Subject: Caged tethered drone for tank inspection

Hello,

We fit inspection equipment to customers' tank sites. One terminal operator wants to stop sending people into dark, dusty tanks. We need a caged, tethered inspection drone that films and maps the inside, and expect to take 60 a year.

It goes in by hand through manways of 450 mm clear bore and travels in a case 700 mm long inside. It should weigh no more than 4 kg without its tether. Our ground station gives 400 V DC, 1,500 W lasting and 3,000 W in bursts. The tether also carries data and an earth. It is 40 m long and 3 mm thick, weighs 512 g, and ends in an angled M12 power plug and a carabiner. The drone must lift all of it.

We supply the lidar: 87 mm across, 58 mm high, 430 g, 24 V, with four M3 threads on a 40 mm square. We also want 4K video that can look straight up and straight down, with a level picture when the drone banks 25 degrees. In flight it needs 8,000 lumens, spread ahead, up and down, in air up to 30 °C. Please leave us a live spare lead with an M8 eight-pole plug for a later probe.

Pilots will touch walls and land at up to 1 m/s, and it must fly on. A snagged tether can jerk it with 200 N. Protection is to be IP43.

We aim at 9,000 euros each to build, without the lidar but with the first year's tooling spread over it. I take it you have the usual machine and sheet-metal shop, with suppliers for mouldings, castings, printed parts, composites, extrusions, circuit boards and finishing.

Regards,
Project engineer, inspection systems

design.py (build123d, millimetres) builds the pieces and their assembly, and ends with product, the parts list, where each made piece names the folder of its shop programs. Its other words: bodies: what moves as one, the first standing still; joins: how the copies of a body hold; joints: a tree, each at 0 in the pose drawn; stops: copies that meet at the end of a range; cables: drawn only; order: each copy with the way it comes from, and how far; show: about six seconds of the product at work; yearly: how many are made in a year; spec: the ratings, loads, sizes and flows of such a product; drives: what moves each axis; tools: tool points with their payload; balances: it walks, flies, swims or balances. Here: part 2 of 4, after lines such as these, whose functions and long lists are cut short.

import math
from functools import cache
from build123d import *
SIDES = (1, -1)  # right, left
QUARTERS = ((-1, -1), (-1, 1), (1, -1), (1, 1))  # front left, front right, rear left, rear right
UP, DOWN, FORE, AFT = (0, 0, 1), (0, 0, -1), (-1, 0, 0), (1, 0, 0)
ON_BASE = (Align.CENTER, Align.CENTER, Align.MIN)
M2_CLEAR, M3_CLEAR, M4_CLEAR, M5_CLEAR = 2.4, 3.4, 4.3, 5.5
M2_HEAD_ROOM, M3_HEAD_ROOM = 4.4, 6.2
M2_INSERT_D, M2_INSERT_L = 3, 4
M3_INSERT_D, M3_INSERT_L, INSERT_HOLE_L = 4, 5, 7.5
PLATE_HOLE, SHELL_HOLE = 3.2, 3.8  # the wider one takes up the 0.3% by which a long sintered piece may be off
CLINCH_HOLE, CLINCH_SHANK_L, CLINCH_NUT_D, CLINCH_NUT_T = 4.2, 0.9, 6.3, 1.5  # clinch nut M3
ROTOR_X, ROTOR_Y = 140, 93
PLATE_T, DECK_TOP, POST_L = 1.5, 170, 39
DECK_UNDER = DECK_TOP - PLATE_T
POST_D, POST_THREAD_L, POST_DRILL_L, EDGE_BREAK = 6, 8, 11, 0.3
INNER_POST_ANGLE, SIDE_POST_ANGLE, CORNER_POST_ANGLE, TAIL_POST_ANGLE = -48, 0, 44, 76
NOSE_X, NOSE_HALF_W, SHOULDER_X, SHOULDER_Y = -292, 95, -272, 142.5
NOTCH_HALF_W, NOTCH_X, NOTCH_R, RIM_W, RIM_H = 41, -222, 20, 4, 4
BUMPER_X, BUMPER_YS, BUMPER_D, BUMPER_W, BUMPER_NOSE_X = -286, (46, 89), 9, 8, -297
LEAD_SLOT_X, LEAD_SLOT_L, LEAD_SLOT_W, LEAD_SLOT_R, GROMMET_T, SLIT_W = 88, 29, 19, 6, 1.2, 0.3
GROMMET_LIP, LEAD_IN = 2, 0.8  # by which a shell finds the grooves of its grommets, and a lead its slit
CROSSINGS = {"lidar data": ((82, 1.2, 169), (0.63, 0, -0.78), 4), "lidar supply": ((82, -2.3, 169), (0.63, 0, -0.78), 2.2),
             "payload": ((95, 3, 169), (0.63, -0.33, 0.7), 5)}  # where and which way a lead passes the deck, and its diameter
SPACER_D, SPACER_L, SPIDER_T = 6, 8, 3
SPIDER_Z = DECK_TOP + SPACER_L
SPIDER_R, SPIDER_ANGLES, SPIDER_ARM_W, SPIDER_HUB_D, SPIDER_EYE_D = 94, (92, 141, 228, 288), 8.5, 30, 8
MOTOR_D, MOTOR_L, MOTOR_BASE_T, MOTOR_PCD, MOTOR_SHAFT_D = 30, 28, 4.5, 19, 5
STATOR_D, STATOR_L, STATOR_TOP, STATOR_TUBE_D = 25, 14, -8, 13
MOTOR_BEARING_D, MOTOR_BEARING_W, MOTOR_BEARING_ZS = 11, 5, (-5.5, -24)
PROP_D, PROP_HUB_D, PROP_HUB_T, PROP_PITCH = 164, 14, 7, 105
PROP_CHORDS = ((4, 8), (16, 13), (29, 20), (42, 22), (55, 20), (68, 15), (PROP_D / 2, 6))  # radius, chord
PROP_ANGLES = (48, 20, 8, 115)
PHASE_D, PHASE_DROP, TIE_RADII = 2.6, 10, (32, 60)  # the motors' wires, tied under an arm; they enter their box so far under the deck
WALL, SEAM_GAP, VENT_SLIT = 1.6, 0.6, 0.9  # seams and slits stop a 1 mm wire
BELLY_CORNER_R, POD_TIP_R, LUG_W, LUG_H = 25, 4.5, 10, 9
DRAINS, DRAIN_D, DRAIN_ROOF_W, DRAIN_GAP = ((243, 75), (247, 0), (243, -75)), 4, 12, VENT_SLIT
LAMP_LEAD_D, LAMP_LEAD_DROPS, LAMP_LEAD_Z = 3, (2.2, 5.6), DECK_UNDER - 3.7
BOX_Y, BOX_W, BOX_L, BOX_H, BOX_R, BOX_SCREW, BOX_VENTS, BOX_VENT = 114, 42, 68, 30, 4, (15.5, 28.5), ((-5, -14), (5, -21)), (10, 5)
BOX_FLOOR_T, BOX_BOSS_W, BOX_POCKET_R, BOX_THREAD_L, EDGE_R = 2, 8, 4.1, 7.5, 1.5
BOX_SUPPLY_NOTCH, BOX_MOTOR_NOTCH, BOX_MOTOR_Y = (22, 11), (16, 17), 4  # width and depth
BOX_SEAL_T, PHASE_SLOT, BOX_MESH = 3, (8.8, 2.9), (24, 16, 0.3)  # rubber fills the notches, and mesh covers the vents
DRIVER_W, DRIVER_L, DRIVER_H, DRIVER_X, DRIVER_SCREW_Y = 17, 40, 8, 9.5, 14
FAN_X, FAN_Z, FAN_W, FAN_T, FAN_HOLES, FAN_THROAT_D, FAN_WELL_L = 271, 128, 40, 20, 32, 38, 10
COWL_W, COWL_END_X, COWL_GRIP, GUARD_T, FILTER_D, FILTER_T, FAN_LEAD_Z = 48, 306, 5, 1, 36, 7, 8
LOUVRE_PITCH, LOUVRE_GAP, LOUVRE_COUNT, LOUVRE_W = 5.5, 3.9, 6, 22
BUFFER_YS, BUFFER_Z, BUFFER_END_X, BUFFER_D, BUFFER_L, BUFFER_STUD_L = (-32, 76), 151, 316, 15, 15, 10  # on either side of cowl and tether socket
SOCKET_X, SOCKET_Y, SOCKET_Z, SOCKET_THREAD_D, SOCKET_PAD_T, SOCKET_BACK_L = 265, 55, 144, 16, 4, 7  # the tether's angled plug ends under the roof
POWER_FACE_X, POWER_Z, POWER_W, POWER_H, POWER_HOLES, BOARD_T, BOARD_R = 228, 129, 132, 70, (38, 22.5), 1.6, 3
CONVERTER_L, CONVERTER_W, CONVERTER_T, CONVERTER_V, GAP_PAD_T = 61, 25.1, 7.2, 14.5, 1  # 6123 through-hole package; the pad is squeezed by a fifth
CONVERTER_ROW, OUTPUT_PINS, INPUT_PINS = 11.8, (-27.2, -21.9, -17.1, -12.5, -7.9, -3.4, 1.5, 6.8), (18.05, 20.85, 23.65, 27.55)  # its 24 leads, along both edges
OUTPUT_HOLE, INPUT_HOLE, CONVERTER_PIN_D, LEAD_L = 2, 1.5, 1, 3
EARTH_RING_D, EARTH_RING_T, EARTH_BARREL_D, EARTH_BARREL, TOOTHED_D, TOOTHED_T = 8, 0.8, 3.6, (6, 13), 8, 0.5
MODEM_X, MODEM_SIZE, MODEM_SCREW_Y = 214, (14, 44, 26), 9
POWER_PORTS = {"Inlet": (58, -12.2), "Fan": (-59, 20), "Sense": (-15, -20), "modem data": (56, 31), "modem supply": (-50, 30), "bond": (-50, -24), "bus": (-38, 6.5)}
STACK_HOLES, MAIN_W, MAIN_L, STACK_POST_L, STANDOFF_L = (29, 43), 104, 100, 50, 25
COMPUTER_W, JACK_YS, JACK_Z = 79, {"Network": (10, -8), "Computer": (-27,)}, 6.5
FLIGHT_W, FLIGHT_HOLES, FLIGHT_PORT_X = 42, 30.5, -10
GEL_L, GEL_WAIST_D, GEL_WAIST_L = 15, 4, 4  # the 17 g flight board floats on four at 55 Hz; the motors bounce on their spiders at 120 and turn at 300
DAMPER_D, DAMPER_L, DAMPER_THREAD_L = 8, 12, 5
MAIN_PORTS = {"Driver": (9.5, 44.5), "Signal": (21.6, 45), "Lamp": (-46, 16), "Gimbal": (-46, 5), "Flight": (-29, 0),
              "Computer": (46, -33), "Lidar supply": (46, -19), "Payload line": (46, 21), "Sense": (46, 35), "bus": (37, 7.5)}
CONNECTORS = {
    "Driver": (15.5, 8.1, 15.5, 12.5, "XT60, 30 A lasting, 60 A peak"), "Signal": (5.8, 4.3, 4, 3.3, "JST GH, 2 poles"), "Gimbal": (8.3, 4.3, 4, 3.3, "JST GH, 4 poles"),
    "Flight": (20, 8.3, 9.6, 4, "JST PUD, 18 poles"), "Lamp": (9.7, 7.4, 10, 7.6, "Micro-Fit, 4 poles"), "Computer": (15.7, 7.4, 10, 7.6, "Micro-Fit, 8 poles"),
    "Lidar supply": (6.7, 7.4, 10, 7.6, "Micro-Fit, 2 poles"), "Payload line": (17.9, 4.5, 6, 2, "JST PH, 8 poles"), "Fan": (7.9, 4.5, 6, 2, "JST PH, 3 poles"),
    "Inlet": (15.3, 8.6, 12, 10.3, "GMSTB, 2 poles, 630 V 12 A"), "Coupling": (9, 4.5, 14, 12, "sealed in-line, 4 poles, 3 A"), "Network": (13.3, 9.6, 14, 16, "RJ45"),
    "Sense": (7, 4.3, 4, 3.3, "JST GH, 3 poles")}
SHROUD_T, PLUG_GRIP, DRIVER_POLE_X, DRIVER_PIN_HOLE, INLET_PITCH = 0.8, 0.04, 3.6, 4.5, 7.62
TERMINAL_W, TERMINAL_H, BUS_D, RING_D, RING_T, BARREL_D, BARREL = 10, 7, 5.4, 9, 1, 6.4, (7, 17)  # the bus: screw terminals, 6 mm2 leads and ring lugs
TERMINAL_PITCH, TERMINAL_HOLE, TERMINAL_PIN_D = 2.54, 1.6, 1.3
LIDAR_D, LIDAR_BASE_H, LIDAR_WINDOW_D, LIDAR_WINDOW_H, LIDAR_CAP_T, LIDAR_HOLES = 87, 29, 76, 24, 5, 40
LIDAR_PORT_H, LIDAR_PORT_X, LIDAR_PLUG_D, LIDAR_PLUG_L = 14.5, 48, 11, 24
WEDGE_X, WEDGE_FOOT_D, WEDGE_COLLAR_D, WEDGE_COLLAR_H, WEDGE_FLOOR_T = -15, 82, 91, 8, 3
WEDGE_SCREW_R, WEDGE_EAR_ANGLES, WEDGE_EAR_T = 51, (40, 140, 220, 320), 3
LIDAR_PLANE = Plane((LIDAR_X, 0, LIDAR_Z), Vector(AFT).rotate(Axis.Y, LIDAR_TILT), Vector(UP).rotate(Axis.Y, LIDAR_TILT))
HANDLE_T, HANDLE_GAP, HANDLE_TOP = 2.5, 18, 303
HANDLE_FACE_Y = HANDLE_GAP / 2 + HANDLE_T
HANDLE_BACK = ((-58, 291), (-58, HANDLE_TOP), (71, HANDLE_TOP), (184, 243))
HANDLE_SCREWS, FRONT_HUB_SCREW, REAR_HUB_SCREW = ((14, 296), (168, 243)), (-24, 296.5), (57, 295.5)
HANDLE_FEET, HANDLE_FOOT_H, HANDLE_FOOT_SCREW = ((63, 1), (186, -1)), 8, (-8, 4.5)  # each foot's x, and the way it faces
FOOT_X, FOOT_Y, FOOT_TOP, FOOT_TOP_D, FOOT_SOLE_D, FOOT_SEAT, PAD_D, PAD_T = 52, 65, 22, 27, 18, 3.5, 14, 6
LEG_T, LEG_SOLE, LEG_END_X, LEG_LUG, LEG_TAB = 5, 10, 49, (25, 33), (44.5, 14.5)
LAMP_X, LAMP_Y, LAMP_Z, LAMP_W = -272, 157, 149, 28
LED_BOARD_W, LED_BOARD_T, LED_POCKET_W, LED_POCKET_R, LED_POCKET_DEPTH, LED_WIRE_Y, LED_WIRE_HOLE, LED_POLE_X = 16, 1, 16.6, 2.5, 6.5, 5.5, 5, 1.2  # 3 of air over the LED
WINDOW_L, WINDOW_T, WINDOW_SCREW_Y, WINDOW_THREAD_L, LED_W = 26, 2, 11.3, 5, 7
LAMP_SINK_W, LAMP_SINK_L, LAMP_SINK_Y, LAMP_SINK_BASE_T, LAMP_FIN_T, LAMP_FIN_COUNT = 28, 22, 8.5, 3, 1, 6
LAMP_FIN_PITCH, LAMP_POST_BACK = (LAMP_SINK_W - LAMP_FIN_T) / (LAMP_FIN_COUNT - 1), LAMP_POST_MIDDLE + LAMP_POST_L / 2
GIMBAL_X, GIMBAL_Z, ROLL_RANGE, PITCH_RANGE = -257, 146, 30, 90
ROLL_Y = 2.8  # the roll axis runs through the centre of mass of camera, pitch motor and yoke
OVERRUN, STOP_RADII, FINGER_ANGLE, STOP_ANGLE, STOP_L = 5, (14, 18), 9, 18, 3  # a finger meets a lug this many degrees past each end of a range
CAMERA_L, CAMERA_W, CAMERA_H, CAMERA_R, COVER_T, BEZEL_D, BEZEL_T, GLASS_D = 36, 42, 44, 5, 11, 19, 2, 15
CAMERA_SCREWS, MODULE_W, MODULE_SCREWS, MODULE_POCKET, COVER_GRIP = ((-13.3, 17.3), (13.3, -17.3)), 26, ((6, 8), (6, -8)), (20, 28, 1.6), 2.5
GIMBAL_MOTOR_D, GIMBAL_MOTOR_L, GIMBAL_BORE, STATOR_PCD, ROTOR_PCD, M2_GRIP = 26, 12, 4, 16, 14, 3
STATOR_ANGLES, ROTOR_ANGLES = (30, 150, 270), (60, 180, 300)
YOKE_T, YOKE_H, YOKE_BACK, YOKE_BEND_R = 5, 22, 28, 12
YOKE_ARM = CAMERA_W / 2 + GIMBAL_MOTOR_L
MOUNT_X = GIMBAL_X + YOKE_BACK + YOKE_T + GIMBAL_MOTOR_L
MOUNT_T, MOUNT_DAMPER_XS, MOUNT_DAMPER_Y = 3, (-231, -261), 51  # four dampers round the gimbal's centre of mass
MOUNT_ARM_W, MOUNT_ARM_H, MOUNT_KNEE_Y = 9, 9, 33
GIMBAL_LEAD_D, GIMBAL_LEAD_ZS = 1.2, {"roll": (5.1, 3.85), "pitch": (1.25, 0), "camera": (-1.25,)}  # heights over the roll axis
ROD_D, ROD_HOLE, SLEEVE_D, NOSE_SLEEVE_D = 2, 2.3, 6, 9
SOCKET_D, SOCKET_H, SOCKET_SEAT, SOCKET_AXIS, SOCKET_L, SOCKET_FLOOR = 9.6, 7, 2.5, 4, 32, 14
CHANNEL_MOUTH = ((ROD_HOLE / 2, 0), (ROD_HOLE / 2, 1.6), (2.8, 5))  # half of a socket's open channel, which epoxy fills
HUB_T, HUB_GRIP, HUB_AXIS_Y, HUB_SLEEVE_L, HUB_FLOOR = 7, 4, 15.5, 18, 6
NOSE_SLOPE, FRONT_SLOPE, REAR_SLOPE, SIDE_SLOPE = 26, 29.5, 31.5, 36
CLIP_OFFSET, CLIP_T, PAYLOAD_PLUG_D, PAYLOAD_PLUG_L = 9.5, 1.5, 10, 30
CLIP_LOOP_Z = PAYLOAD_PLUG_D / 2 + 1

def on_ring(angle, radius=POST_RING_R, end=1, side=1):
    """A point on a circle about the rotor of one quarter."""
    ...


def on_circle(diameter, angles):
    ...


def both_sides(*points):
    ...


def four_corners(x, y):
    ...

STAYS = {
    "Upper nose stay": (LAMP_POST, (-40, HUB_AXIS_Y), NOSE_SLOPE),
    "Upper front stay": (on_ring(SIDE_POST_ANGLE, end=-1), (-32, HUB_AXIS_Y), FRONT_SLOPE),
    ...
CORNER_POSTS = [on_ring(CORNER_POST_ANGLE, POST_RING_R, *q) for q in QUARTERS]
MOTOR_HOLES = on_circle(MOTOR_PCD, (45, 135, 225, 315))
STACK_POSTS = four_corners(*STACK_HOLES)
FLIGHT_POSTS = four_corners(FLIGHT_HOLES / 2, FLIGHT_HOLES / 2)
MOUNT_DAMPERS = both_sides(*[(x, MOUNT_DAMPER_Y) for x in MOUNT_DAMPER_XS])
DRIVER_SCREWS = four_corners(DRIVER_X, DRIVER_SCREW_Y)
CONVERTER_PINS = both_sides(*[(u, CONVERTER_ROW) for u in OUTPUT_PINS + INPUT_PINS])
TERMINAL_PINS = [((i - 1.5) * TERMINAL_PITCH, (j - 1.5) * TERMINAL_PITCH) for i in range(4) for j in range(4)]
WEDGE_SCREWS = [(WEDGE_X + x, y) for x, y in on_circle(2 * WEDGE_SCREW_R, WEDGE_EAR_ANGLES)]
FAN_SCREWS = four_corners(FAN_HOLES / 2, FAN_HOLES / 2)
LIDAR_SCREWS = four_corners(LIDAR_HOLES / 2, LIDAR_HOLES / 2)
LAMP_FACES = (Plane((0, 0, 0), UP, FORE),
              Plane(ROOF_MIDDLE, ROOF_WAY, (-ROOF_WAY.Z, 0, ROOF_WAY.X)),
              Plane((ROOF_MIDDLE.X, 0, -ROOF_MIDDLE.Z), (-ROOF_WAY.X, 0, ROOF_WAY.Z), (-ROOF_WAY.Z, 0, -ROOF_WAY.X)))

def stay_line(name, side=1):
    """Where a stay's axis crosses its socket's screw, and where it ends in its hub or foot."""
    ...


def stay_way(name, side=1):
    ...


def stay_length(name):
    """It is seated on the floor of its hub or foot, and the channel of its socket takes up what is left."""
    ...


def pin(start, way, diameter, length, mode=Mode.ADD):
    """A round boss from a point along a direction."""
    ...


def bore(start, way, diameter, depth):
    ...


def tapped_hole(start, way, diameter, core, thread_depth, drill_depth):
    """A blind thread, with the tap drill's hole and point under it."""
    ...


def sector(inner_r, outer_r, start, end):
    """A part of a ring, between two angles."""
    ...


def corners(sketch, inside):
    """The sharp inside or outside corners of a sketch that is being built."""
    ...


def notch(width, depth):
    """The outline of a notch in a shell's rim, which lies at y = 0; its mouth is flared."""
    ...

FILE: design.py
@cache
def make_fan_cowl():
    """Its origin is on the floor of the tail panel's well; z points aft, and y up."""
    length, seat = COWL_END_X - FAN_X, FAN_T + GUARD_T
    depth = length - seat - FILTER_T
    with BuildPart() as cowl:
        with BuildSketch(Plane.XY.offset(FAN_WELL_L + SEAM_GAP)):
            RectangleRounded(COWL_W, COWL_W, 6)
        extrude(amount=length - FAN_WELL_L - SEAM_GAP)
        fillet(cowl.edges().group_by(Axis.Z)[-1], 2)
        with BuildSketch():
            RectangleRounded(FAN_W + 1, FAN_W + 1, 3)
        extrude(amount=seat, mode=Mode.SUBTRACT)
        bore((0, 0, seat), UP, FILTER_D, FILTER_T)
        with BuildSketch(Plane.XY.offset(seat + FILTER_T)):  # louvres: they fall outward at 45 degrees and overlap, so that no spray from above gets through
            with GridLocations(0, LOUVRE_PITCH, 1, LOUVRE_COUNT):
                Rectangle(LOUVRE_W, LOUVRE_GAP)
            Rectangle(FILTER_D - 3, 3 * LOUVRE_PITCH + LOUVRE_GAP)
            with GridLocations(0, LOUVRE_PITCH, 1, LOUVRE_COUNT - 1):
                Rectangle(FILTER_D, LOUVRE_PITCH - LOUVRE_GAP, mode=Mode.SUBTRACT)
        extrude(amount=math.hypot(depth, depth), dir=(0, -1, 1), mode=Mode.SUBTRACT)
        bore((0, -FILTER_D / 2 + 1, seat + FILTER_T / 2), (0, -1, 0), DRAIN_D, COWL_W / 2)  # what the filter catches drips out
        with Locations(*[(x, y, length) for x, y in FAN_SCREWS]):
            CounterBoreHole(M3_CLEAR / 2, M3_HEAD_ROOM / 2, length - FAN_T - COWL_GRIP, length - seat)
    return cowl.part


@cache
def box_pocket():
    with BuildSketch() as pocket:
        Rectangle(BOX_W - 2 * WALL, BOX_L - 2 * WALL)
        with GridLocations(BOX_W - 2 * WALL, BOX_L - 2 * WALL, 2, 2):
            Rectangle(2 * BOX_BOSS_W, 2 * BOX_BOSS_W, mode=Mode.SUBTRACT)
        fillet(corners(pocket, False), BOX_POCKET_R)
        fillet(corners(pocket, True), 3)
    return pocket.sketch


@cache
def make_driver_box():
    """Hangs under a wing, with +y outboard; it is the heat sink of the two drivers that are screwed to its floor."""
    with BuildPart() as box:
        with BuildSketch():
            RectangleRounded(BOX_W, BOX_L, BOX_R)
        extrude(amount=-BOX_H)
        fillet(box.edges().group_by(Axis.Z)[0], EDGE_R)
        extrude(box_pocket(), BOX_H - BOX_FLOOR_T, dir=DOWN, mode=Mode.SUBTRACT)
        for x, y in four_corners(*BOX_SCREW):
            tapped_hole((x, y, 0), DOWN, 3, 2.5, BOX_THREAD_L, BOX_THREAD_L + 2)
        for x, y in DRIVER_SCREWS:
            bore((x, y, -BOX_H), UP, M2_CLEAR, BOX_FLOOR_T)
        with Locations((0, -BOX_L / 2, 0)):  # the leads lie in notches
            Box(BOX_SUPPLY_NOTCH[0], BOX_L / 2, 2 * BOX_SUPPLY_NOTCH[1], mode=Mode.SUBTRACT)
        with Locations((0, BOX_MOTOR_Y, 0)):
            Box(BOX_W, BOX_MOTOR_NOTCH[0], 2 * BOX_MOTOR_NOTCH[1], mode=Mode.SUBTRACT)
        with BuildSketch(Plane.XZ.offset(-BOX_L / 2)):
            with Locations(*BOX_VENTS):
                SlotOverall(*BOX_VENT)
        extrude(amount=2 * WALL, mode=Mode.SUBTRACT)
    return box.part


# Sintered fittings

@cache
def make_lidar_wedge():
    floor = LIDAR_PLANE.offset(-WEDGE_FLOOR_T)
    with BuildPart() as wedge:
        with BuildSketch(Plane.XY.offset(DECK_TOP)):
            with Locations((WEDGE_X, 0)):
                Circle(WEDGE_FOOT_D / 2)
        with BuildSketch(LIDAR_PLANE):
            Circle(WEDGE_COLLAR_D / 2 - 1)
        loft()
        with BuildPart(mode=Mode.SUBTRACT):
            with BuildSketch(Plane.XY.offset(DECK_TOP - 1)):
                with Locations((WEDGE_X, 0)):
                    Circle(WEDGE_FOOT_D / 2 - 2.5)
            with BuildSketch(floor):
                Circle(WEDGE_COLLAR_D / 2 - 4)
            loft()
        with BuildSketch(LIDAR_PLANE.offset(-1.5)):
            Circle(WEDGE_COLLAR_D / 2)
        extrude(amount=WEDGE_COLLAR_H + 1.5)
        bore(LIDAR_PLANE.origin, LIDAR_PLANE.z_dir, LIDAR_D + 0.6, WEDGE_COLLAR_H)
        for x, y in on_circle(2, range(60, 301, 15)):  # collar holes
            way = LIDAR_PLANE.x_dir * x + LIDAR_PLANE.y_dir * y
            bore(LIDAR_PLANE.offset(WEDGE_COLLAR_H / 2).origin + way * (LIDAR_D / 2 - 1), way, 4, 5)
        for side in SIDES:  # air outlets
            with BuildSketch(Plane((WEDGE_X, 0, DECK_TOP), z_dir=(-1, side, 0), x_dir=(side, 1, 0)).offset(WEDGE_FOOT_D / 2 - 6)):
                SlotOverall(28, 15, rotation=90)
            extrude(amount=12, mode=Mode.SUBTRACT)
        with BuildSketch(Plane((WEDGE_X, 0, DECK_TOP))):  # ears, by which it comes off from above
            for angle in WEDGE_EAR_ANGLES:
                with PolarLocations(WEDGE_SCREW_R - 5, 1, angle):
                    SlotCenterToCenter(10, LUG_W)
            with PolarLocations(WEDGE_FOOT_D / 2 - 2, 2, 135, 90, endpoint=True):
                Rectangle(4, 22)
        extrude(amount=WEDGE_EAR_T)
        for x, y in WEDGE_SCREWS:
            bore((x, y, DECK_TOP), UP, M3_CLEAR, WEDGE_EAR_T)
        for point in LIDAR_SCREWS:
            bore(floor.from_local_coords(point), floor.z_dir, M3_CLEAR, WEDGE_FLOOR_T)
        bore(floor.origin, floor.z_dir, 36, WEDGE_FLOOR_T)
    return wedge.part


@cache
def make_handle_core():
    with BuildPart() as core:
        with BuildSketch(Plane.XZ) as side:
            Polygon(*(*HANDLE_BACK, (175, 229), (68, 288))[::-1], align=None)
            fillet(side.vertices(), 3)
            with Locations((-44, 296.5), (-6.5, 296.5), (35.5, 296)):  # lightening slots
                SlotOverall(22, 7, mode=Mode.SUBTRACT)
            with Locations((115, 271)):
                SlotOverall(96, 9, rotation=-28.5, mode=Mode.SUBTRACT)
            with Locations(*HANDLE_SCREWS, FRONT_HUB_SCREW, REAR_HUB_SCREW):
                Circle(M3_INSERT_D / 2, mode=Mode.SUBTRACT)
        extrude(amount=HANDLE_GAP / 2, both=True)
    return core.part


@cache
def make_handle_foot():
    """Its origin is on the deck, under the screws of the handle's legs."""
    with BuildPart() as foot:
        with BuildSketch():
            with Locations((-3.5, 0)):
                RectangleRounded(19, HANDLE_GAP, 2)
        extrude(amount=HANDLE_FOOT_H)
        bore((0, -HANDLE_GAP / 2, HANDLE_FOOT_H / 2), (0, 1, 0), M3_INSERT_D, HANDLE_GAP)
        for x, y in both_sides(HANDLE_FOOT_SCREW):
            bore((x, y, 0), UP, M3_INSERT_D, HANDLE_FOOT_H)
    return foot.part


@cache
def make_bumper():
    """Stands between the plates; its nose covers their edges."""
    reach, edge = BUMPER_NOSE_X - BUMPER_X, NOSE_X - BUMPER_X - 0.3
    with BuildPart() as bumper:
        with BuildSketch(Plane.YZ.offset(edge)):
            RectangleRounded(BUMPER_W, POST_L + 2 * PLATE_T + 2, 3)
        extrude(amount=reach - edge)
        fillet(bumper.edges().group_by(Axis.X)[0], 2)
        Cylinder(BUMPER_D / 2, POST_L)
        Box(-edge, 5, POST_L, align=(Align.MAX, Align.CENTER, Align.CENTER))
        for way in SIDES:
            bore((0, 0, way * POST_L / 2), (0, 0, -way), M3_INSERT_D, INSERT_HOLE_L)
    return bumper.part


@cache
def make_camera_rim():
    with BuildPart() as rim:
        with BuildSketch():
            with Locations((NOSE_X, 0)):
                RectangleRounded(2 * (NOTCH_X - NOSE_X + RIM_W), 2 * (NOTCH_HALF_W + RIM_W), NOTCH_R + RIM_W)
                RectangleRounded(2 * (NOTCH_X - NOSE_X), 2 * NOTCH_HALF_W, NOTCH_R, mode=Mode.SUBTRACT)
            split(bisect_by=Plane.YZ.offset(BUMPER_X + 6))
        extrude(amount=RIM_H)
        fillet([e for e in rim.edges().group_by(Axis.Z)[-1] if e.length > RIM_W + 1], 1.2)
    return rim.part


@cache
def make_socket(slope):
    """Sits on a plate at a post's screw, and leads a stay toward +x. The stay is laid into it from above, once it is screwed on."""
    start, way = Vector(0, 0, SOCKET_AXIS), Vector(AFT).rotate(Axis.Y, -slope)
    with BuildPart() as socket:
        pin(start, way, NOSE_SLEEVE_D if slope == NOSE_SLOPE else SLEEVE_D + 0.6, SOCKET_L)
        chamfer(socket.faces().sort_by(Axis.X)[-1].edges(), 1)
        split(bisect_by=Plane.XY)
        Cylinder(SOCKET_D / 2, SOCKET_H, align=ON_BASE)
        bore((0, 0, SOCKET_SEAT), UP, M3_HEAD_ROOM, 20)
        bore((0, 0, 0), UP, M3_CLEAR, SOCKET_SEAT)
        with BuildSketch(Plane(start + way * SOCKET_FLOOR, (0, 1, 0), way)):
            Circle(ROD_HOLE / 2)
            Polygon(*CHANNEL_MOUTH, *[(-x, y) for x, y in CHANNEL_MOUTH[::-1]], align=None)
        extrude(amount=SOCKET_L, mode=Mode.SUBTRACT)
    return socket.part


def sleeves(stays, origin):
    """The sleeves in which stays are bonded to a hub or foot that has its origin there."""
    lines = [(stay_line(name)[1] - Vector(origin), -stay_way(name)) for name in stays]
    for start, way in lines:
        pin(start, way, SLEEVE_D, HUB_SLEEVE_L)
    for start, way in lines:
        bore(start + way * HUB_FLOOR, way, ROD_HOLE, HUB_SLEEVE_L)


FRONT_HUB_STAYS, REAR_HUB_STAYS = ("Upper nose stay", "Upper front stay"), ("Upper rear stay",)
FRONT_FOOT_STAYS, REAR_FOOT_STAYS = ("Lower nose stay", "Lower front stay"), ("Lower tail stay", "Lower rear stay")


@cache
def make_hub(stays, screw, side):
    """Lies on a handle plate, with its origin at its screw."""
    origin = Vector(screw[0], HANDLE_FACE_Y, screw[1])
    with BuildPart() as hub:
        with BuildSketch(Plane.XZ):
            with BuildSketch(mode=Mode.PRIVATE) as bosses:
                with Locations((0, 0), *[(end.X - origin.X, end.Z - origin.Z) for end in (stay_line(name)[1] for name in stays)]):
                    Circle(5)
            make_hull(bosses.edges())
        extrude(amount=-HUB_T - 0.5)
        sleeves(stays, origin)
        bore((0, 0, 0), (0, 1, 0), M3_CLEAR, HUB_GRIP)
        bore((0, HUB_GRIP, 0), (0, 1, 0), M3_HEAD_ROOM, 20)
        if side < 0:
            mirror(about=Plane.XZ, mode=Mode.REPLACE)
    return hub.part


@cache
def make_foot(end, side):
    """Its origin is on the floor; the leg's end lies in its slot."""
    tab = Vector(end * (LEG_TAB[0] - FOOT_X), 0, LEG_TAB[1])
    with BuildPart() as foot:
        with Locations((0, 0, PAD_T)):
            Cone(FOOT_SOLE_D / 2, FOOT_TOP_D / 2, FOOT_TOP - PAD_T, align=ON_BASE)
        fillet(foot.edges().filter_by(GeomType.CIRCLE), 1.2)
        sleeves(REAR_FOOT_STAYS if end > 0 else FRONT_FOOT_STAYS, (end * FOOT_X, FOOT_Y, 0))
        with Locations((end * (LEG_END_X + 0.3 - FOOT_X - 10), 0, LEG_SOLE)):
            Box(20, LEG_T + 0.4, 20, align=(Align.CENTER, Align.MAX, Align.MIN), mode=Mode.SUBTRACT)
        bore(tab, (0, 1, 0), M3_CLEAR, 10)
        with BuildSketch(Plane.XZ.offset(-FOOT_SEAT)):  # the screw's seat, open toward the leg
            SlotCenterPoint((tab.X - end * 5, tab.Z), (tab.X, tab.Z), M3_HEAD_ROOM)
        extrude(amount=-FOOT_TOP_D / 2, mode=Mode.SUBTRACT)
        if side < 0:
            mirror(about=Plane.XZ, mode=Mode.REPLACE)
    return foot.part


# Gimbal; mount, yoke, case and cover have their origin on the pitch axis, in the middle of the camera

ROLL_STATOR = Plane((MOUNT_X - GIMBAL_X, ROLL_Y, 0), (0, -1, 0), FORE)
PITCH_STATOR = Plane((0, YOKE_ARM, 0), AFT, (0, -1, 0))


def motor_screws(stator, rotor):
    """The seats of a gimbal motor's three screws, on its stator's or its rotor's side, and the way their heads face."""
    face = stator.offset(GIMBAL_MOTOR_L + M2_GRIP if rotor else -M2_GRIP)
    points = on_circle(ROTOR_PCD, [a + 180 for a in ROTOR_ANGLES]) if rotor else on_circle(STATOR_PCD, STATOR_ANGLES)
    return [(face.from_local_coords(p), stator.z_dir * (1 if rotor else -1)) for p in points]


def motor_holes(stator, rotor):
    for seat, way in motor_screws(stator, rotor):
        bore(seat, -way, M2_CLEAR, M2_GRIP)
        bore(seat, way, M2_HEAD_ROOM, 2)
    bore(stator.offset(GIMBAL_MOTOR_L).origin if rotor else stator.origin, stator.z_dir * (1 if rotor else -1), GIMBAL_BORE + 2, YOKE_T)


def stop_lugs(face, middle, travel, inner_r, length):
    """The two lugs between which a finger at the angle middle swings."""
    for way in SIDES:
        near = middle + way * (travel + OVERRUN + FINGER_ANGLE)
        extrude(face * sector(inner_r, STOP_RADII[1], *sorted((near, near + way * STOP_ANGLE))), length, dir=face.z_dir)


@cache
def make_gimbal_mount():
    """A fork that holds the roll motor, and reaches forward on both sides of the camera to its dampers."""
    top, back = DECK_UNDER - DAMPER_L - GIMBAL_Z, ROLL_STATOR.offset(-MOUNT_T)
    arm = [(back.origin.X - MOUNT_ARM_W / 2, y) for y in (0, MOUNT_KNEE_Y)] + [(x - GIMBAL_X, MOUNT_DAMPER_Y) for x in MOUNT_DAMPER_XS]
    with BuildPart() as mount:
        with BuildSketch(Plane.XY.offset(top)):
            for start, end in zip(arm, arm[1:]):
                SlotCenterPoint((Vector(start) + Vector(end)) / 2, end, MOUNT_ARM_W)
            mirror(about=Plane.XZ)
        extrude(amount=-MOUNT_ARM_H)
        pin(back.origin, FORE, GIMBAL_MOTOR_D + 2 * WALL + 1, MOUNT_ARM_W)
        stop_lugs(back, -90, ROLL_RANGE, STOP_RADII[0], MOUNT_T + GIMBAL_MOTOR_L - 1)
        bore(ROLL_STATOR.origin, FORE, GIMBAL_MOTOR_D + 1, GIMBAL_MOTOR_L)
        motor_holes(ROLL_STATOR, False)
        bore(back.origin + Vector(UP) * sum(GIMBAL_LEAD_ZS["roll"]) / 2, FORE, GIMBAL_BORE + 2, MOUNT_T)
        with Locations(*[Plane((x - GIMBAL_X, y, top - MOUNT_ARM_H), z_dir=DOWN) for x, y in MOUNT_DAMPERS]):
            CounterBoreHole(M3_CLEAR / 2, M3_HEAD_ROOM / 2, MOUNT_ARM_H - MOUNT_T, MOUNT_ARM_H)
    return mount.part


@cache
def make_yoke():
    with BuildPart() as yoke:
        with BuildSketch():
            RectangleRounded(2 * (YOKE_BACK + YOKE_T), 2 * (YOKE_ARM + YOKE_T), YOKE_BEND_R + YOKE_T)
            RectangleRounded(2 * YOKE_BACK, 2 * YOKE_ARM, YOKE_BEND_R, mode=Mode.SUBTRACT)
            Rectangle(50, 50, align=Align.MIN, mode=Mode.INTERSECT)
        extrude(amount=YOKE_H / 2, both=True)
        pin((YOKE_BACK, ROLL_Y, 0), AFT, GIMBAL_MOTOR_D, YOKE_T)
        pin((0, YOKE_ARM, 0), (0, 1, 0), GIMBAL_MOTOR_D, YOKE_T)
        rotor_face = ROLL_STATOR.offset(GIMBAL_MOTOR_L)  # a stop finger under the roll motor, and one behind the pitch motor
        extrude(rotor_face * sector(GIMBAL_BORE, STOP_RADII[1], -90 - FINGER_ANGLE, -90 + FINGER_ANGLE), YOKE_T, dir=FORE)
        extrude(rotor_face * sector(*STOP_RADII, -90 - FINGER_ANGLE, -90 + FINGER_ANGLE), STOP_L + 1, dir=AFT)
        extrude(PITCH_STATOR * sector(*STOP_RADII, -FINGER_ANGLE, FINGER_ANGLE), GIMBAL_MOTOR_L - 0.8, dir=PITCH_STATOR.z_dir)
        motor_holes(ROLL_STATOR, True)
        motor_holes(PITCH_STATOR, False)
        with BuildSketch(Plane.YZ.offset(YOKE_BACK - 2)):  # way for the camera's lead
            SlotCenterPoint(((YOKE_ARM + ROLL_Y) / 2, 0), (ROLL_Y, 0), 4)
        extrude(amount=YOKE_T + 2, mode=Mode.SUBTRACT)
    return yoke.part


@cache
def make_camera_case():
    open_side = Plane.XZ.offset(CAMERA_W / 2 - COVER_T)
    with BuildPart() as case:
        with BuildSketch(open_side):
            RectangleRounded(CAMERA_L, CAMERA_H, CAMERA_R)
        extrude(amount=COVER_T - CAMERA_W)
        fillet(case.edges().group_by(Axis.Y)[-1], EDGE_R)
        with BuildSketch(open_side):
            RectangleRounded(CAMERA_L - 2 * WALL, CAMERA_H - 2 * WALL, CAMERA_R - WALL)
            with Locations(*[(x + math.copysign(2, x), z + math.copysign(2, z)) for x, z in CAMERA_SCREWS]):
                RectangleRounded(10, 10, 3, mode=Mode.SUBTRACT)
        extrude(amount=COVER_T + M2_GRIP - CAMERA_W, mode=Mode.SUBTRACT)
        pin((-CAMERA_L / 2, 0, 0), FORE, BEZEL_D, BEZEL_T)
        bore((-CAMERA_L / 2, 0, 0), FORE, GLASS_D + 0.3, BEZEL_T)
        bore((-CAMERA_L / 2, 0, 0), AFT, GLASS_D - 3, WALL)
        stop_lugs(PITCH_STATOR.offset(GIMBAL_MOTOR_L - STOP_L), 0, PITCH_RANGE, STOP_RADII[0], STOP_L)
        motor_holes(PITCH_STATOR, True)
        for point in CAMERA_SCREWS:
            bore(open_side.from_local_coords(point), (0, 1, 0), M2_INSERT_D, M2_INSERT_L + 1.5)
    return case.part


@cache
def make_camera_cover():
    outside = Plane.XZ.offset(CAMERA_W / 2)
    with BuildPart() as cover:
        with BuildSketch(outside):
            RectangleRounded(CAMERA_L, CAMERA_H, CAMERA_R)
        extrude(amount=-COVER_T)
        fillet(cover.edges().group_by(Axis.Y)[0], EDGE_R)
        with BuildSketch(Plane.XZ.offset(MODULE_W / 2)):  # the camera module lies on this floor, in heat paste
            with Locations((MODULE_SCREWS[0][0], 0)):
                RectangleRounded(*MODULE_POCKET)
        extrude(amount=-COVER_T, mode=Mode.SUBTRACT)
        with Locations(outside):
            with Locations(*CAMERA_SCREWS):
                CounterBoreHole(M2_CLEAR / 2, M2_HEAD_ROOM / 2, COVER_T - COVER_GRIP)
            with Locations(*MODULE_SCREWS):
                CounterBoreHole(M2_CLEAR / 2, M2_HEAD_ROOM / 2, (CAMERA_W - MODULE_W) / 2 - M2_GRIP)
    return cover.part


# Boards, bare

def bare_board(width, length, thickness, radius, holes):
    with BuildPart() as board:
        with BuildSketch():
            RectangleRounded(width, length, radius)
        extrude(amount=thickness)
        for x, y in holes:
            bore((x, y, 0), UP, PLATE_HOLE, thickness)
    return board.part

@cache
def make_power_board():
    with BuildPart() as board:
        add(bare_board(POWER_W, POWER_H, BOARD_T, BOARD_R, four_corners(*POWER_HOLES)))
        for way in SIDES:
            with Locations(*[(u, v + way * CONVERTER_V) for u, v in CONVERTER_PINS if u in OUTPUT_PINS]):
                Hole(OUTPUT_HOLE / 2)
            with Locations(*[(u, v + way * CONVERTER_V) for u, v in CONVERTER_PINS if u in INPUT_PINS]):
                Hole(INPUT_HOLE / 2)
        with Locations(*both_sides(POWER_PORTS["bus"])), Locations(*TERMINAL_PINS):
            Hole(TERMINAL_HOLE / 2)
        with Locations(POWER_PORTS["bond"]):
            Hole(TERMINAL_HOLE / 2)
    return board.part


@cache
def make_main_board():
    with BuildPart() as board:
        add(bare_board(MAIN_W, MAIN_L, BOARD_T, BOARD_R, STACK_POSTS + FLIGHT_POSTS))
        for x, y in four_corners(*MAIN_PORTS["Driver"]):  # pins of the XT60 sockets
            for way in SIDES:
                bore((x + way * DRIVER_POLE_X, y, 0), UP, DRIVER_PIN_HOLE, BOARD_T)
        with Locations(*both_sides(MAIN_PORTS["bus"])), Locations(*TERMINAL_PINS):
            Hole(TERMINAL_HOLE / 2)
    return board.part


@cache
def make_flight_board():
    return bare_board(FLIGHT_W, FLIGHT_W, BOARD_T, BOARD_R, FLIGHT_POSTS)


@cache
def make_led_board():
    return bare_board(LED_BOARD_W, LED_BOARD_W, LED_BOARD_T, LED_POCKET_R, ())


# Bought units

@cache
def make_motor_base():
    with BuildPart() as base:
        pin((0, 0, 0), DOWN, MOTOR_D, MOTOR_BASE_T)
        chamfer(base.edges().group_by(Axis.Z)[-1], 1)
        pin((0, 0, 0), DOWN, STATOR_TUBE_D, -MOTOR_BEARING_ZS[1])
        bore((0, 0, 0), DOWN, MOTOR_BEARING_D - 2, MOTOR_L)
        bore((0, 0, 0), DOWN, MOTOR_BEARING_D, -MOTOR_BEARING_ZS[0])
        bore((0, 0, MOTOR_BEARING_ZS[1]), UP, MOTOR_BEARING_D, MOTOR_BEARING_W)
        for x, y in MOTOR_HOLES:
            bore((x, y, 0), DOWN, 3, MOTOR_BASE_T)
    return base.part


@cache
def make_motor_winding():  # twelve wound teeth
    with BuildPart() as winding:
        with BuildSketch(Plane.XY.offset(STATOR_TOP)):
            Circle(STATOR_D / 2)
            with PolarLocations(STATOR_D / 2, 12, 15):
                Rectangle(8, 1.2, mode=Mode.SUBTRACT)
        extrude(amount=-STATOR_L)
        with BuildSketch(Plane.XY.offset(STATOR_TOP + 2)):
            with PolarLocations(9.2, 12):
                Rectangle(4, 3.2)
        extrude(amount=-STATOR_L - 4)
        bore((0, 0, 0), DOWN, STATOR_TUBE_D, MOTOR_L)
    return winding.part


@cache
def make_motor_bearing():  # 685
    with BuildPart() as bearing:
        pin((0, 0, 0), UP, MOTOR_BEARING_D, MOTOR_BEARING_W)
        bore((0, 0, 0), UP, MOTOR_SHAFT_D + 0.05, MOTOR_BEARING_W)
    return bearing.part


@cache
def make_motor_bell():
    rim = -MOTOR_BASE_T - 0.8
    with BuildPart() as bell:
        pin((0, 0, rim), DOWN, MOTOR_D, MOTOR_L + rim)
        chamfer(bell.edges().group_by(Axis.Z)[0], 1.5)
        bore((0, 0, rim), DOWN, MOTOR_D - 2, MOTOR_L + rim - 3)
        with BuildSketch(Plane.XY.offset(STATOR_TOP)):  # fourteen magnets
            with PolarLocations(STATOR_D / 2 + 1.1, 14):
                Rectangle(1.6, 4.4)
        extrude(amount=-STATOR_L)
        for x, y in on_circle(20, range(0, 360, 60)):
            bore((x, y, -MOTOR_L), UP, 5, 3)
        pin((0, 0, -MOTOR_L), UP, 8, MOTOR_L + MOTOR_BEARING_ZS[1] - 0.1)
        pin((0, 0, 0.6), DOWN, MOTOR_SHAFT_D, MOTOR_L + PROP_HUB_T + 8.6)
        pin((0, 0, -0.4), UP, 7, 1.2)  # retaining collar
    return bell.part


def blade_section(radius, chord, hand):
    """A cambered section, its leading edge raised by the pitch at that radius."""
    twist, thick = min(math.degrees(math.atan(PROP_PITCH / (2 * math.pi * radius))), 18 + radius / 4), max(1, 3 - radius / 30)
    with BuildSketch(Plane.YZ.offset(radius)) as section:
        with BuildLine():
            nose, tail, back, face = [Vector(hand * along * chord, up * thick).rotate(Axis.Z, hand * twist) - Vector(0, PROP_HUB_T / 2 + 0.5)
                                      for along, up in ((0.45, 0), (-0.55, 0), (0, 0.8), (0, -0.2))]
            ThreePointArc(nose, back, tail)
            ThreePointArc(tail, face, nose)
        make_face()
    return section.sketch


@cache
def make_propeller(hand):
    """hand 1 turns anticlockwise, seen from above."""
    with BuildPart() as propeller:
        pin((0, 0, 0), DOWN, PROP_HUB_D, PROP_HUB_T)
        with PolarLocations(0, 2):
            add(Solid.make_loft([blade_section(radius, chord, hand).face().outer_wire() for radius, chord in PROP_CHORDS]))
        bore((0, 0, 0), DOWN, MOTOR_SHAFT_D + 0.1, PROP_HUB_T)
    return propeller.part


@cache
def make_gimbal_stator():
    with BuildPart() as stator:
        pin((0, 0, 0), UP, GIMBAL_MOTOR_D, 4)
        with BuildSketch(Plane.XY.offset(4)):  # nine wound teeth
            Circle(10.5)
            with PolarLocations(10.5, 9):
                Rectangle(8, 1.2, mode=Mode.SUBTRACT)
        extrude(amount=4.2)
        bore((0, 0, 0), UP, GIMBAL_BORE + 2.06, GIMBAL_MOTOR_L)
        for x, y in on_circle(STATOR_PCD, STATOR_ANGLES):
            bore((x, y, 0), UP, 2, 3.6)
    return stator.part


@cache
def make_gimbal_rotor():
    with BuildPart() as rotor:
        pin((0, 0, GIMBAL_MOTOR_L), DOWN, GIMBAL_MOTOR_D, GIMBAL_MOTOR_L - 4.3)
        chamfer(rotor.edges().group_by(Axis.Z)[-1], 0.8)
        bore((0, 0, 0), UP, 21.6, 8.4)
        pin((0, 0, 0.5), UP, GIMBAL_BORE + 2, GIMBAL_MOTOR_L - 0.5)
        bore((0, 0, 0), UP, GIMBAL_BORE, GIMBAL_MOTOR_L)
        for x, y in on_circle(ROTOR_PCD, [a + 180 for a in ROTOR_ANGLES]):
            bore((x, y, GIMBAL_MOTOR_L), DOWN, 2, 3.6)
    return rotor.part


@cache
def make_camera_module():
    with BuildPart() as module:
        with Locations((MODULE_SCREWS[0][0], 0, 0)):
            Box(18, MODULE_W, MODULE_W)
        fillet(module.edges().filter_by(Axis.X), 2)
        pin((0, 0, 0), FORE, 14, CAMERA_L / 2 - WALL - 0.6)
        bore((WALL + 0.6 - CAMERA_L / 2, 0, 0), AFT, 9, 1)
        for x, z in MODULE_SCREWS:
            bore((x, -MODULE_W / 2, z), (0, 1, 0), 2, 4)
    return module.part


@cache
def make_disc(diameter, thickness, hole=0):
    with BuildPart() as disc:
        pin((0, 0, 0), UP, diameter, thickness)
        if hole:
            bore((0, 0, 0), UP, hole, thickness)
    return disc.part


@cache
def make_lidar_base():
    with BuildPart() as base:
        with BuildSketch(Plane.XZ):
            Polygon((0, 0), (LIDAR_D / 2, 0), (LIDAR_D / 2, 12), (LIDAR_D / 2 - 2.5, LIDAR_BASE_H), (0, LIDAR_BASE_H), align=None)
        revolve(axis=Axis.Z)
        with BuildSketch(Plane.XY.offset(WEDGE_COLLAR_H + 1)):  # fins, but for a smooth patch ahead and the socket behind
            for start in (22, 206):
                with PolarLocations(LIDAR_D / 2, 16, start, 132, endpoint=True):
                    Rectangle(9, 3.4)
        extrude(amount=LIDAR_BASE_H, mode=Mode.SUBTRACT)
        pin((30, 0, LIDAR_PORT_H), AFT, LIDAR_PLUG_D + 1, LIDAR_PORT_X - 30)
        bore((LIDAR_PORT_X, 0, LIDAR_PORT_H), FORE, LIDAR_PLUG_D - 3, 5)
        bore((0, 0, LIDAR_BASE_H), DOWN, 8.06, 12)
        for x, y in LIDAR_SCREWS:
            bore((x, y, 0), UP, 3, 6.5)
    return base.part


@cache
def make_lidar_cap():
    with BuildPart() as cap:
        pin((0, 0, 0), UP, LIDAR_WINDOW_D + 0.5, LIDAR_CAP_T)
        chamfer(cap.edges().group_by(Axis.Z)[-1], 1)
    return cap.part


@cache
def make_lidar_head():
    with BuildPart() as head:
        pin((0, 0, 1), UP, LIDAR_WINDOW_D - 10, LIDAR_WINDOW_H - 2)
        pin((0, 0, -12), UP, 8, 13)
        for side in SIDES:  # sending and receiving lenses
            bore((-LIDAR_WINDOW_D / 2, side * 11, LIDAR_WINDOW_H / 2), AFT, 17, 14)
    return head.part


@cache
def make_plug(diameter, length):
    """Its nose enters the socket at z = 0; the lead leaves at the other end."""
    with BuildPart() as plug:
        with BuildSketch(Plane.XZ):
            r = diameter / 2
            Polygon((0, -5), (r - 1.5, -5), (r - 1.5, 0), (r, 0), (r, 0.65 * length), (3.2, length), (0, length), align=None)
        revolve(axis=Axis.Z)
    return plug.part


def plug_nose(name, tight=0):
    """The section by which a plug enters its socket; a cut corner keys it."""
    length, width = CONNECTORS[name][:2]
    with BuildSketch() as nose:
        Rectangle(length - 2 * SHROUD_T + tight, width - 2 * SHROUD_T + tight)
        chamfer(nose.vertices().group_by(Axis.X)[0].sort_by(Axis.Y)[0], width / 4)
    return nose.sketch


@cache
def make_lead_socket(name):
    """Its origin, like its plug's, is in the middle of its mouth."""
    length, width, height = CONNECTORS[name][:3]
    with BuildPart() as socket:
        Box(length, width, height, align=(Align.CENTER, Align.CENTER, Align.MAX))
        extrude(plug_nose(name), 0.7 * height, dir=DOWN, mode=Mode.SUBTRACT)
    return socket.part


@cache
def make_lead_plug(name):
    length, width, height, grip = CONNECTORS[name][:4]
    with BuildPart() as plug:
        Box(length - SHROUD_T, width - SHROUD_T, grip, align=ON_BASE)
        extrude(plug_nose(name, PLUG_GRIP), 0.7 * height, dir=DOWN)
    return plug.part


@cache
def make_bus_terminal():
    with BuildPart() as terminal:
        Box(TERMINAL_W, TERMINAL_W, TERMINAL_H, align=ON_BASE)
        bore((0, 0, TERMINAL_H), DOWN, 4, TERMINAL_H - 1)
        for x, y in TERMINAL_PINS:
            pin((x, y, 0), DOWN, TERMINAL_PIN_D, LEAD_L)
    return terminal.part


@cache
def make_ring_lug(ring_d, thickness, barrel_d, barrel):
    """Its lead leaves toward +x."""
    mouth = (barrel[1], 0, barrel_d / 2)
    with BuildPart() as lug:
        with BuildSketch():
            Circle(ring_d / 2)
            Rectangle(barrel[0] + 2, barrel_d - 1, align=(Align.MIN, Align.CENTER))
            Circle(M4_CLEAR / 2, mode=Mode.SUBTRACT)
        extrude(amount=thickness)
        pin(mouth, FORE, barrel_d + 0.2, barrel[1] - barrel[0])
    return lug.part


@cache
def make_toothed_washer():  # DIN 6797 A, pressed flat
    with BuildPart() as washer:
        with BuildSketch():
            Circle(TOOTHED_D / 2)
            with PolarLocations(TOOTHED_D / 2, 8):
                Rectangle(2, 1.2, mode=Mode.SUBTRACT)
            Circle(M4_CLEAR / 2, mode=Mode.SUBTRACT)
        extrude(amount=TOOTHED_T)
    return washer.part


@cache
def make_bus_converter():
    with BuildPart() as converter:
        Box(CONVERTER_L, CONVERTER_W, CONVERTER_T, align=ON_BASE)
        for u, v in CONVERTER_PINS:
            pin((u, v, 0), DOWN, CONVERTER_PIN_D, LEAD_L)
    return converter.part


@cache
def make_lamp_sink():
    """Its origin is on the back of the lamp post, between its two screws."""
    with BuildPart() as sink:
        with BuildSketch(Plane.XZ.offset(-LAMP_SINK_Y)):
            Rectangle(LAMP_SINK_BASE_T, LAMP_SINK_W, align=(Align.MIN, Align.CENTER))
            with GridLocations(0, LAMP_FIN_PITCH, 1, LAMP_FIN_COUNT):
                Rectangle(LAMP_SINK_L, LAMP_FIN_T, align=(Align.MIN, Align.CENTER))
        extrude(amount=LAMP_SINK_W / 2, both=True)
        for way in SIDES:
            bore((0, 0, way * LAMP_FIN_PITCH), AFT, M2_CLEAR, LAMP_SINK_BASE_T)
    return sink.part


@cache
def make_plug_clip():
    loop = Plane((-CLIP_OFFSET, 0, CLIP_LOOP_Z), AFT, (0, 1, 0))
    with BuildPart() as clip:
        with BuildSketch():
            with Locations((-3, 0)):
                RectangleRounded(14, 9, 2)
        extrude(amount=CLIP_T)
        pin(loop.offset(-4.5).origin, loop.z_dir, PAYLOAD_PLUG_D + 2, 9)
        bore(loop.offset(-4.5).origin, loop.z_dir, PAYLOAD_PLUG_D, 9)
        bore((0, 0, 0), UP, M3_CLEAR, CLIP_T)
    return clip.part


def jack(y):
    """The mouth of one of the computer's sockets, from its origin."""
    return Plane((COMPUTER_W / 2, y, JACK_Z), (0, 1, 0), AFT)


@cache
def make_computer():
    """The top of its carrier board is at z = 0; module, heat sink and fan hang under it."""
    with BuildPart() as computer:
        with BuildSketch():
            RectangleRounded(COMPUTER_W, 100, 3)
            with Locations(*STACK_POSTS):
                Circle(PLATE_HOLE / 2, mode=Mode.SUBTRACT)
        extrude(amount=-BOARD_T)
        for size, x, y, z in (((45, 70, 8), 0, 0, -5.6), ((40, 58, 22), 0, 0, -20.6), ((8, 22, 5), -34, 0, 2.5)):
            with Locations((x, y, z)):
                Box(*size)
        for name, y in ((name, y) for name in JACK_YS for y in JACK_YS[name]):
            with Locations(jack(y)):
                Box(17, 2 * JACK_Z, 18, align=(Align.CENTER, Align.CENTER, Align.MAX))
            extrude(jack(y) * plug_nose(name), 0.7 * CONNECTORS[name][2], dir=FORE, mode=Mode.SUBTRACT)
        with BuildSketch(Plane.XY.offset(-12)):
            with GridLocations(4, 0, 9, 1):
                Rectangle(2.6, 58)
        extrude(amount=-11, mode=Mode.SUBTRACT)
        with BuildSketch(Plane.XY.offset(-23)):
            Circle(18)
            Circle(8, mode=Mode.SUBTRACT)
        extrude(amount=-9, mode=Mode.SUBTRACT)
    return computer.part


@cache
def make_modem():
    with BuildPart() as modem:
        with BuildSketch():
            RectangleRounded(*MODEM_SIZE[:2], 2)
        extrude(amount=-MODEM_SIZE[2])
        for side in SIDES:
            bore((0, side * MODEM_SCREW_Y, 0), DOWN, 3, POST_THREAD_L)
    return modem.part


@cache
def make_slab(length, width, thickness):
    with BuildPart() as slab:
        with BuildSketch():
            RectangleRounded(length, width, 1)
        extrude(amount=thickness)
    return slab.part


@cache
def make_motor_driver():
    with BuildPart() as driver:
        Box(DRIVER_W, DRIVER_L, DRIVER_H, align=ON_BASE)
        with BuildSketch(Plane.XY.offset(DRIVER_H)):
            with GridLocations(3, 0, 5, 1):
                Rectangle(1.6, DRIVER_L - 16)
        extrude(amount=-2.5, mode=Mode.SUBTRACT)
        for way in SIDES:
            bore((0, way * DRIVER_SCREW_Y, 0), UP, 2, 4.6)
    return driver.part


@cache
def make_fan():
    with BuildPart() as fan:
        with BuildSketch():
            RectangleRounded(FAN_W, FAN_W, 3)
            Circle(FAN_THROAT_D / 2, mode=Mode.SUBTRACT)
            Circle(10)
            with PolarLocations(14.5, 7):
                Rectangle(10, 1.5, rotation=15)
            with Locations(*FAN_SCREWS):
                Circle(M3_CLEAR / 2, mode=Mode.SUBTRACT)
        extrude(amount=FAN_T)
    return fan.part


@cache
def make_fan_guard():
    with BuildPart() as guard:
        with BuildSketch():
            RectangleRounded(FAN_W, FAN_W, 3)
            with BuildSketch(mode=Mode.SUBTRACT):
                with GridLocations(0, 4.5, 1, 7):
                    Rectangle(FILTER_D, 3.5)
                Circle(FILTER_D / 2 - 0.5, mode=Mode.INTERSECT)
            with Locations(*FAN_SCREWS):
                Circle(M3_CLEAR / 2, mode=Mode.SUBTRACT)
        extrude(amount=GUARD_T)
    return guard.part


@cache
def make_led():
    with BuildPart() as led:
        Box(LED_W, LED_W, 0.7, align=ON_BASE)
        pin((0, 0, 0), UP, LED_W - 0.2, 2.5)
        fillet(led.edges().group_by(Axis.Z)[-1], 1.5)
    return led.part


@cache
def make_damper():
    with BuildPart() as damper:
        pin((0, 0, 0), UP, DAMPER_D, DAMPER_L)
        bore((0, 0, 0), UP, 3, DAMPER_THREAD_L)
        bore((0, 0, DAMPER_L), DOWN, 3, DAMPER_THREAD_L)
    return damper.part


@cache
def make_buffer():
    with BuildPart() as buffer:
        pin((0, 0, 0), UP, BUFFER_D, BUFFER_L)
        fillet(buffer.edges().group_by(Axis.Z)[-1], 2)
        pin((0, 0, 0), DOWN, 4, BUFFER_STUD_L)
    return buffer.part


@cache
def make_gel_damper():
    end_l = (GEL_L - GEL_WAIST_L) / 2
    with BuildPart() as damper:
        pin((0, 0, end_l), UP, GEL_WAIST_D, GEL_WAIST_L)
        for z, way in ((0, UP), (GEL_L, DOWN)):
            pin((0, 0, z), way, DAMPER_D - 1, end_l)
            bore((0, 0, z), way, 3, DAMPER_THREAD_L)
    return damper.part


def hexagon(across_flats, z=0):
    with BuildSketch(Plane.XY.offset(z)) as section:
        RegularPolygon(across_flats / 2, 6, major_radius=False)
    return section.sketch


@cache
def make_standoff():
    with BuildPart() as standoff:
        extrude(hexagon(5.5), -STANDOFF_L)
        pin((0, 0, 0), UP, 3, 6)
        bore((0, 0, -STANDOFF_L), UP, 3, 8)
    return standoff.part


@cache
def make_stack_post():
    with BuildPart() as post:
        extrude(hexagon(5.5), STACK_POST_L)
        for z, way in ((0, UP), (STACK_POST_L, DOWN)):
            bore((0, 0, z), way, 3, POST_THREAD_L)
    return post.part


@cache
def make_clinch_nut():
    with BuildPart() as nut:
        pin((0, 0, 0), UP, CLINCH_NUT_D, CLINCH_NUT_T)
        pin((0, 0, 0), DOWN, CLINCH_HOLE, CLINCH_SHANK_L)
        bore((0, 0, CLINCH_NUT_T), DOWN, 3, CLINCH_NUT_T + CLINCH_SHANK_L)
    return nut.part


@cache
def make_tether_socket():  # M12 power coding on an M16 x 1.5 panel thread
    """It goes in from behind the panel, with its leads and their plug on it."""
    with BuildPart() as socket:
        extrude(hexagon(19), -3)
        pin((0, 0, 0), DOWN, 14, SOCKET_BACK_L)
        pin((0, 0, 0), UP, SOCKET_THREAD_D, 8)
        pin((0, 0, 0), UP, 12, 17)
        with BuildSketch(Plane.XY.offset(17)):
            Circle(4.2)
            with Locations((4.2, 0)):
                Circle(1, mode=Mode.SUBTRACT)
            with PolarLocations(2.2, 3, 60):
                Circle(0.75, mode=Mode.SUBTRACT)
        extrude(amount=-8, mode=Mode.SUBTRACT)
    return socket.part


@cache
def make_tether_eye():
    with BuildPart() as eye:
        with Locations(Plane.XZ.shift_origin((0, 0, -10))):
            Torus(7, 2.3)
        pin((0, 0, 0), DOWN, 11, 3.5)
        pin((0, 0, 0), UP, 5, 14)
    return eye.part


@cache
def make_grommet():
    with BuildPart() as grommet:
        for z, height, grow in ((-GROMMET_T, GROMMET_T, GROMMET_T), (0, PLATE_T, 0), (PLATE_T, GROMMET_T, GROMMET_T)):
            with BuildSketch(Plane.XY.offset(z)):
                RectangleRounded(LEAD_SLOT_L + 2 * grow, LEAD_SLOT_W + 2 * grow, LEAD_SLOT_R + grow)
                RectangleRounded(LEAD_SLOT_L - 2 * GROMMET_T, LEAD_SLOT_W - 2 * GROMMET_T, LEAD_SLOT_R - GROMMET_T, mode=Mode.SUBTRACT)
            extrude(amount=height)
        with BuildSketch(Plane.XY.offset(PLATE_T / 2)):  # the membrane, pierced for the leads
            RectangleRounded(LEAD_SLOT_L, LEAD_SLOT_W, LEAD_SLOT_R)
        extrude(amount=GROMMET_T / 2, both=True)
        for point, way, diameter in CROSSINGS.values():
            bore(Vector(point) - Vector(LEAD_SLOT_X, 0, DECK_UNDER) - Vector(way) * 4, way, diameter + 0.2, 8)
        with Locations((-LEAD_SLOT_L / 4, 1.2, 0)):  # it is split, and goes round them once their plugs are through the deck
            Box(LEAD_SLOT_L, SLIT_W, 4 * PLATE_T, mode=Mode.SUBTRACT)
    return grommet.part


@cache
def make_notch_grommet(width, depth, leads):
    """It is slit from the top to each bore, goes on the leads at the bench, and is stuck under the deck; its origin is there, with y up."""
    groove = WALL + 0.6
    with BuildPart() as grommet:
        with BuildSketch(Plane.XY.offset(groove / 2)):
            RectangleRounded(width + 2 * GROMMET_LIP, 2 * (depth + GROMMET_LIP), 2 + GROMMET_LIP)
        extrude(amount=GROMMET_T)
        chamfer(grommet.edges().group_by(Axis.Z)[0], LEAD_IN)
        extrude(notch(width, depth), groove / 2, dir=UP)
        mirror(about=Plane.XY)
        split(bisect_by=Plane.XZ)
        with BuildSketch():
            for x, drop, diameter in leads:
                with Locations((x, -drop)):
                    Circle(diameter / 2 + 0.05)
                    Rectangle(SLIT_W, depth, align=(Align.CENTER, Align.MIN))
                Polygon((x, -LEAD_IN), (x + LEAD_IN, 0), (x - LEAD_IN, 0), align=None)
        extrude(amount=groove / 2 + GROMMET_T, both=True, mode=Mode.SUBTRACT)
    return grommet.part


@cache
def make_box_seal(size, openings):
    """Fills a notch of a driver box. It is slit from the top to each opening, and stuck under the deck before the box; its origin is there, with y up and z out of the box."""
    with BuildPart() as seal:
        with BuildSketch():
            Rectangle(size[0] - 0.2, size[1] - 0.1, align=(Align.CENTER, Align.MAX))
            for x, drop, width, height in openings:
                with Locations((x, -drop)):
                    RectangleRounded(width, height, 0.45 * height, mode=Mode.SUBTRACT)
                    Rectangle(SLIT_W, size[1], align=(Align.CENTER, Align.MIN), mode=Mode.SUBTRACT)
        extrude(amount=-BOX_SEAL_T)
    return seal.part


@cache
def make_cable_tie():
    """Round a spider's arm and the three wires under it; its origin is under the arm, with z along it."""
    height = SPIDER_T + PHASE_D + 0.2
    with BuildPart() as tie:
        with BuildSketch():
            with Locations((0, SPIDER_T - height / 2)):
                RectangleRounded(SPIDER_ARM_W + 1.6, height + 1.6, 0.8)
                Rectangle(SPIDER_ARM_W, height, mode=Mode.SUBTRACT)
        extrude(amount=1.25, both=True)
    return tie.part


@cache
def make_wire_clip():
    drop = DECK_UNDER - LAMP_LEAD_Z
    with BuildPart() as clip:
        Box(10, 8, 1.2, align=(Align.CENTER, Align.CENTER, Align.MAX))
        pin((-2, 0, -drop), AFT, 5.6, 4)
        bore((-2, 0, -drop), AFT, 3.4, 4)
    return clip.part


@cache
def make_rubber_pad():
    with BuildPart() as pad:
        Cone(5.9, PAD_D / 2, PAD_T, align=(Align.CENTER, Align.CENTER, Align.MAX))
    return pad.part


@cache
def make_button_screw(length, thread=3):
    """ISO 7380, M3 or M4."""
    head_r, head_h, key = {3: (2.85, 1.65, 2), 4: (3.8, 2.2, 2.5)}[thread]
    crown, rim = (key * 0.575, head_h), (head_r, 0.25)
    with BuildPart() as screw:
        with BuildSketch(Plane.XZ):
            with BuildLine():
                Polyline(crown, (0, head_h), (0, -length), (thread / 2, -length), (thread / 2, 0), (head_r, 0), rim)
                RadiusArc(rim, crown, -1.2 * head_r)
            make_face()
        revolve(axis=Axis.Z)
        extrude(hexagon(key, 0.6), 2, mode=Mode.SUBTRACT)
    return screw.part


@cache
def make_cap_screw(length):
    """ISO 4762, M2."""
    with BuildPart() as screw:
        pin((0, 0, 0), UP, 3.8, 2)
        pin((0, 0, 0), DOWN, 2, length)
        extrude(hexagon(1.5, 0.9), 2, mode=Mode.SUBTRACT)
    return screw.part


@cache
def make_nut(thread, across_flats, height, collar=0):
    with BuildPart() as nut:
        extrude(hexagon(across_flats), height)
        if collar:
            pin((0, 0, height), UP, 0.93 * across_flats, collar)
        bore((0, 0, 0), UP, thread, height + collar)
    return nut.part


@cache
def make_insert(thread, diameter, length):
    with BuildPart() as insert:
        pin((0, 0, 0), DOWN, diameter, length)
        bore((0, 0, 0), DOWN, thread, length)
    return insert.part


# Places

def facing(point, way):
    """The place of a screw, nut or insert that sits at a point, with its z along a direction."""
    return Location(Plane(Vector(point), z_dir=Vector(way)))


def at_level(points, z, way):
    return [facing((x, y, z), way) for x, y in points]


def across(points, half_width, sides=SIDES):
    """Places on both flanks, facing outboard, at points given as x, z."""
    return [facing((x, side * half_width, z), (0, side, 0)) for side in sides for x, z in points]


def turned_over(end, side, x, y, z, thickness):
    """The place of a flat plate in a quarter: it is turned over where it has to be mirrored."""
    return Location(Plane((x, y, z + thickness * (end * side < 0)), (end, 0, 0), (0, 0, end * side)))


def socket_place(name, side):
    start, way = stay_line(name, side)[0], stay_way(name, side)
    up = math.copysign(1, way.Z)
    return Location(Plane(start - Vector(0, 0, up * SOCKET_AXIS), (way.X, way.Y, 0), (0, 0, up)))


def stay_place(name, side):
    return facing(stay_line(name, side)[1] - stay_way(name, side) * (HUB_FLOOR + stay_length(name)), stay_way(name, side))


def sockets_of(slope):
    return [(name, side) for name in STAYS if abs(STAYS[name][2]) == slope for side in SIDES]


def on_board(board, name, points, angle=0):
    """The places of the mouths of sockets that stand on a board."""
    return [board * Location((x, y, CONNECTORS[name][2]), (0, 0, angle)) for x, y in points]


MOTORS = [Location((end * ROTOR_X, side * ROTOR_Y, SPIDER_Z)) for end, side in QUARTERS]
PROPELLERS = [motor * Location((0, 0, -MOTOR_L), (0, 0, angle)) for motor, angle in zip(MOTORS, PROP_ANGLES)]
LAMPS = [Location((LAMP_X, side * LAMP_Y, LAMP_Z), (180 * (side > 0), 0, 0)) for side in SIDES]
LAMP_SEATS = [lamp * Location(face) for lamp in LAMPS for face in LAMP_FACES]
BOXES = [Location((0, side * BOX_Y, DECK_UNDER), (0, 0, 180 * (side < 0))) for side in SIDES]
GIMBAL = Location((GIMBAL_X, 0, GIMBAL_Z))
LIDAR = Location(LIDAR_PLANE)
POWER = Location(Plane((POWER_FACE_X, 0, POWER_Z), (0, 1, 0), AFT))
FAN = Location(Plane((FAN_X, 0, FAN_Z), (0, 1, 0), AFT))
CLIP = Location((*CORNER_POSTS[2], DECK_TOP), (0, 0, CORNER_POST_ANGLE - 90))
PAYLOAD_PLUG = CLIP * facing((-CLIP_OFFSET, -12, CLIP_LOOP_Z), (0, 1, 0))
LIDAR_PLUG = LIDAR * facing((LIDAR_PORT_X, 0, LIDAR_PORT_H), AFT)
TIES = [Location(Plane((*on_ring(SPIDER_ANGLES[-1], radius, *q), SPIDER_Z), Vector(UP).cross(way), way))
        for q in QUARTERS for way in [Vector(*on_ring(SPIDER_ANGLES[-1], 1, *q)) - Vector(*on_ring(0, 0, *q))] for radius in TIE_RADII]
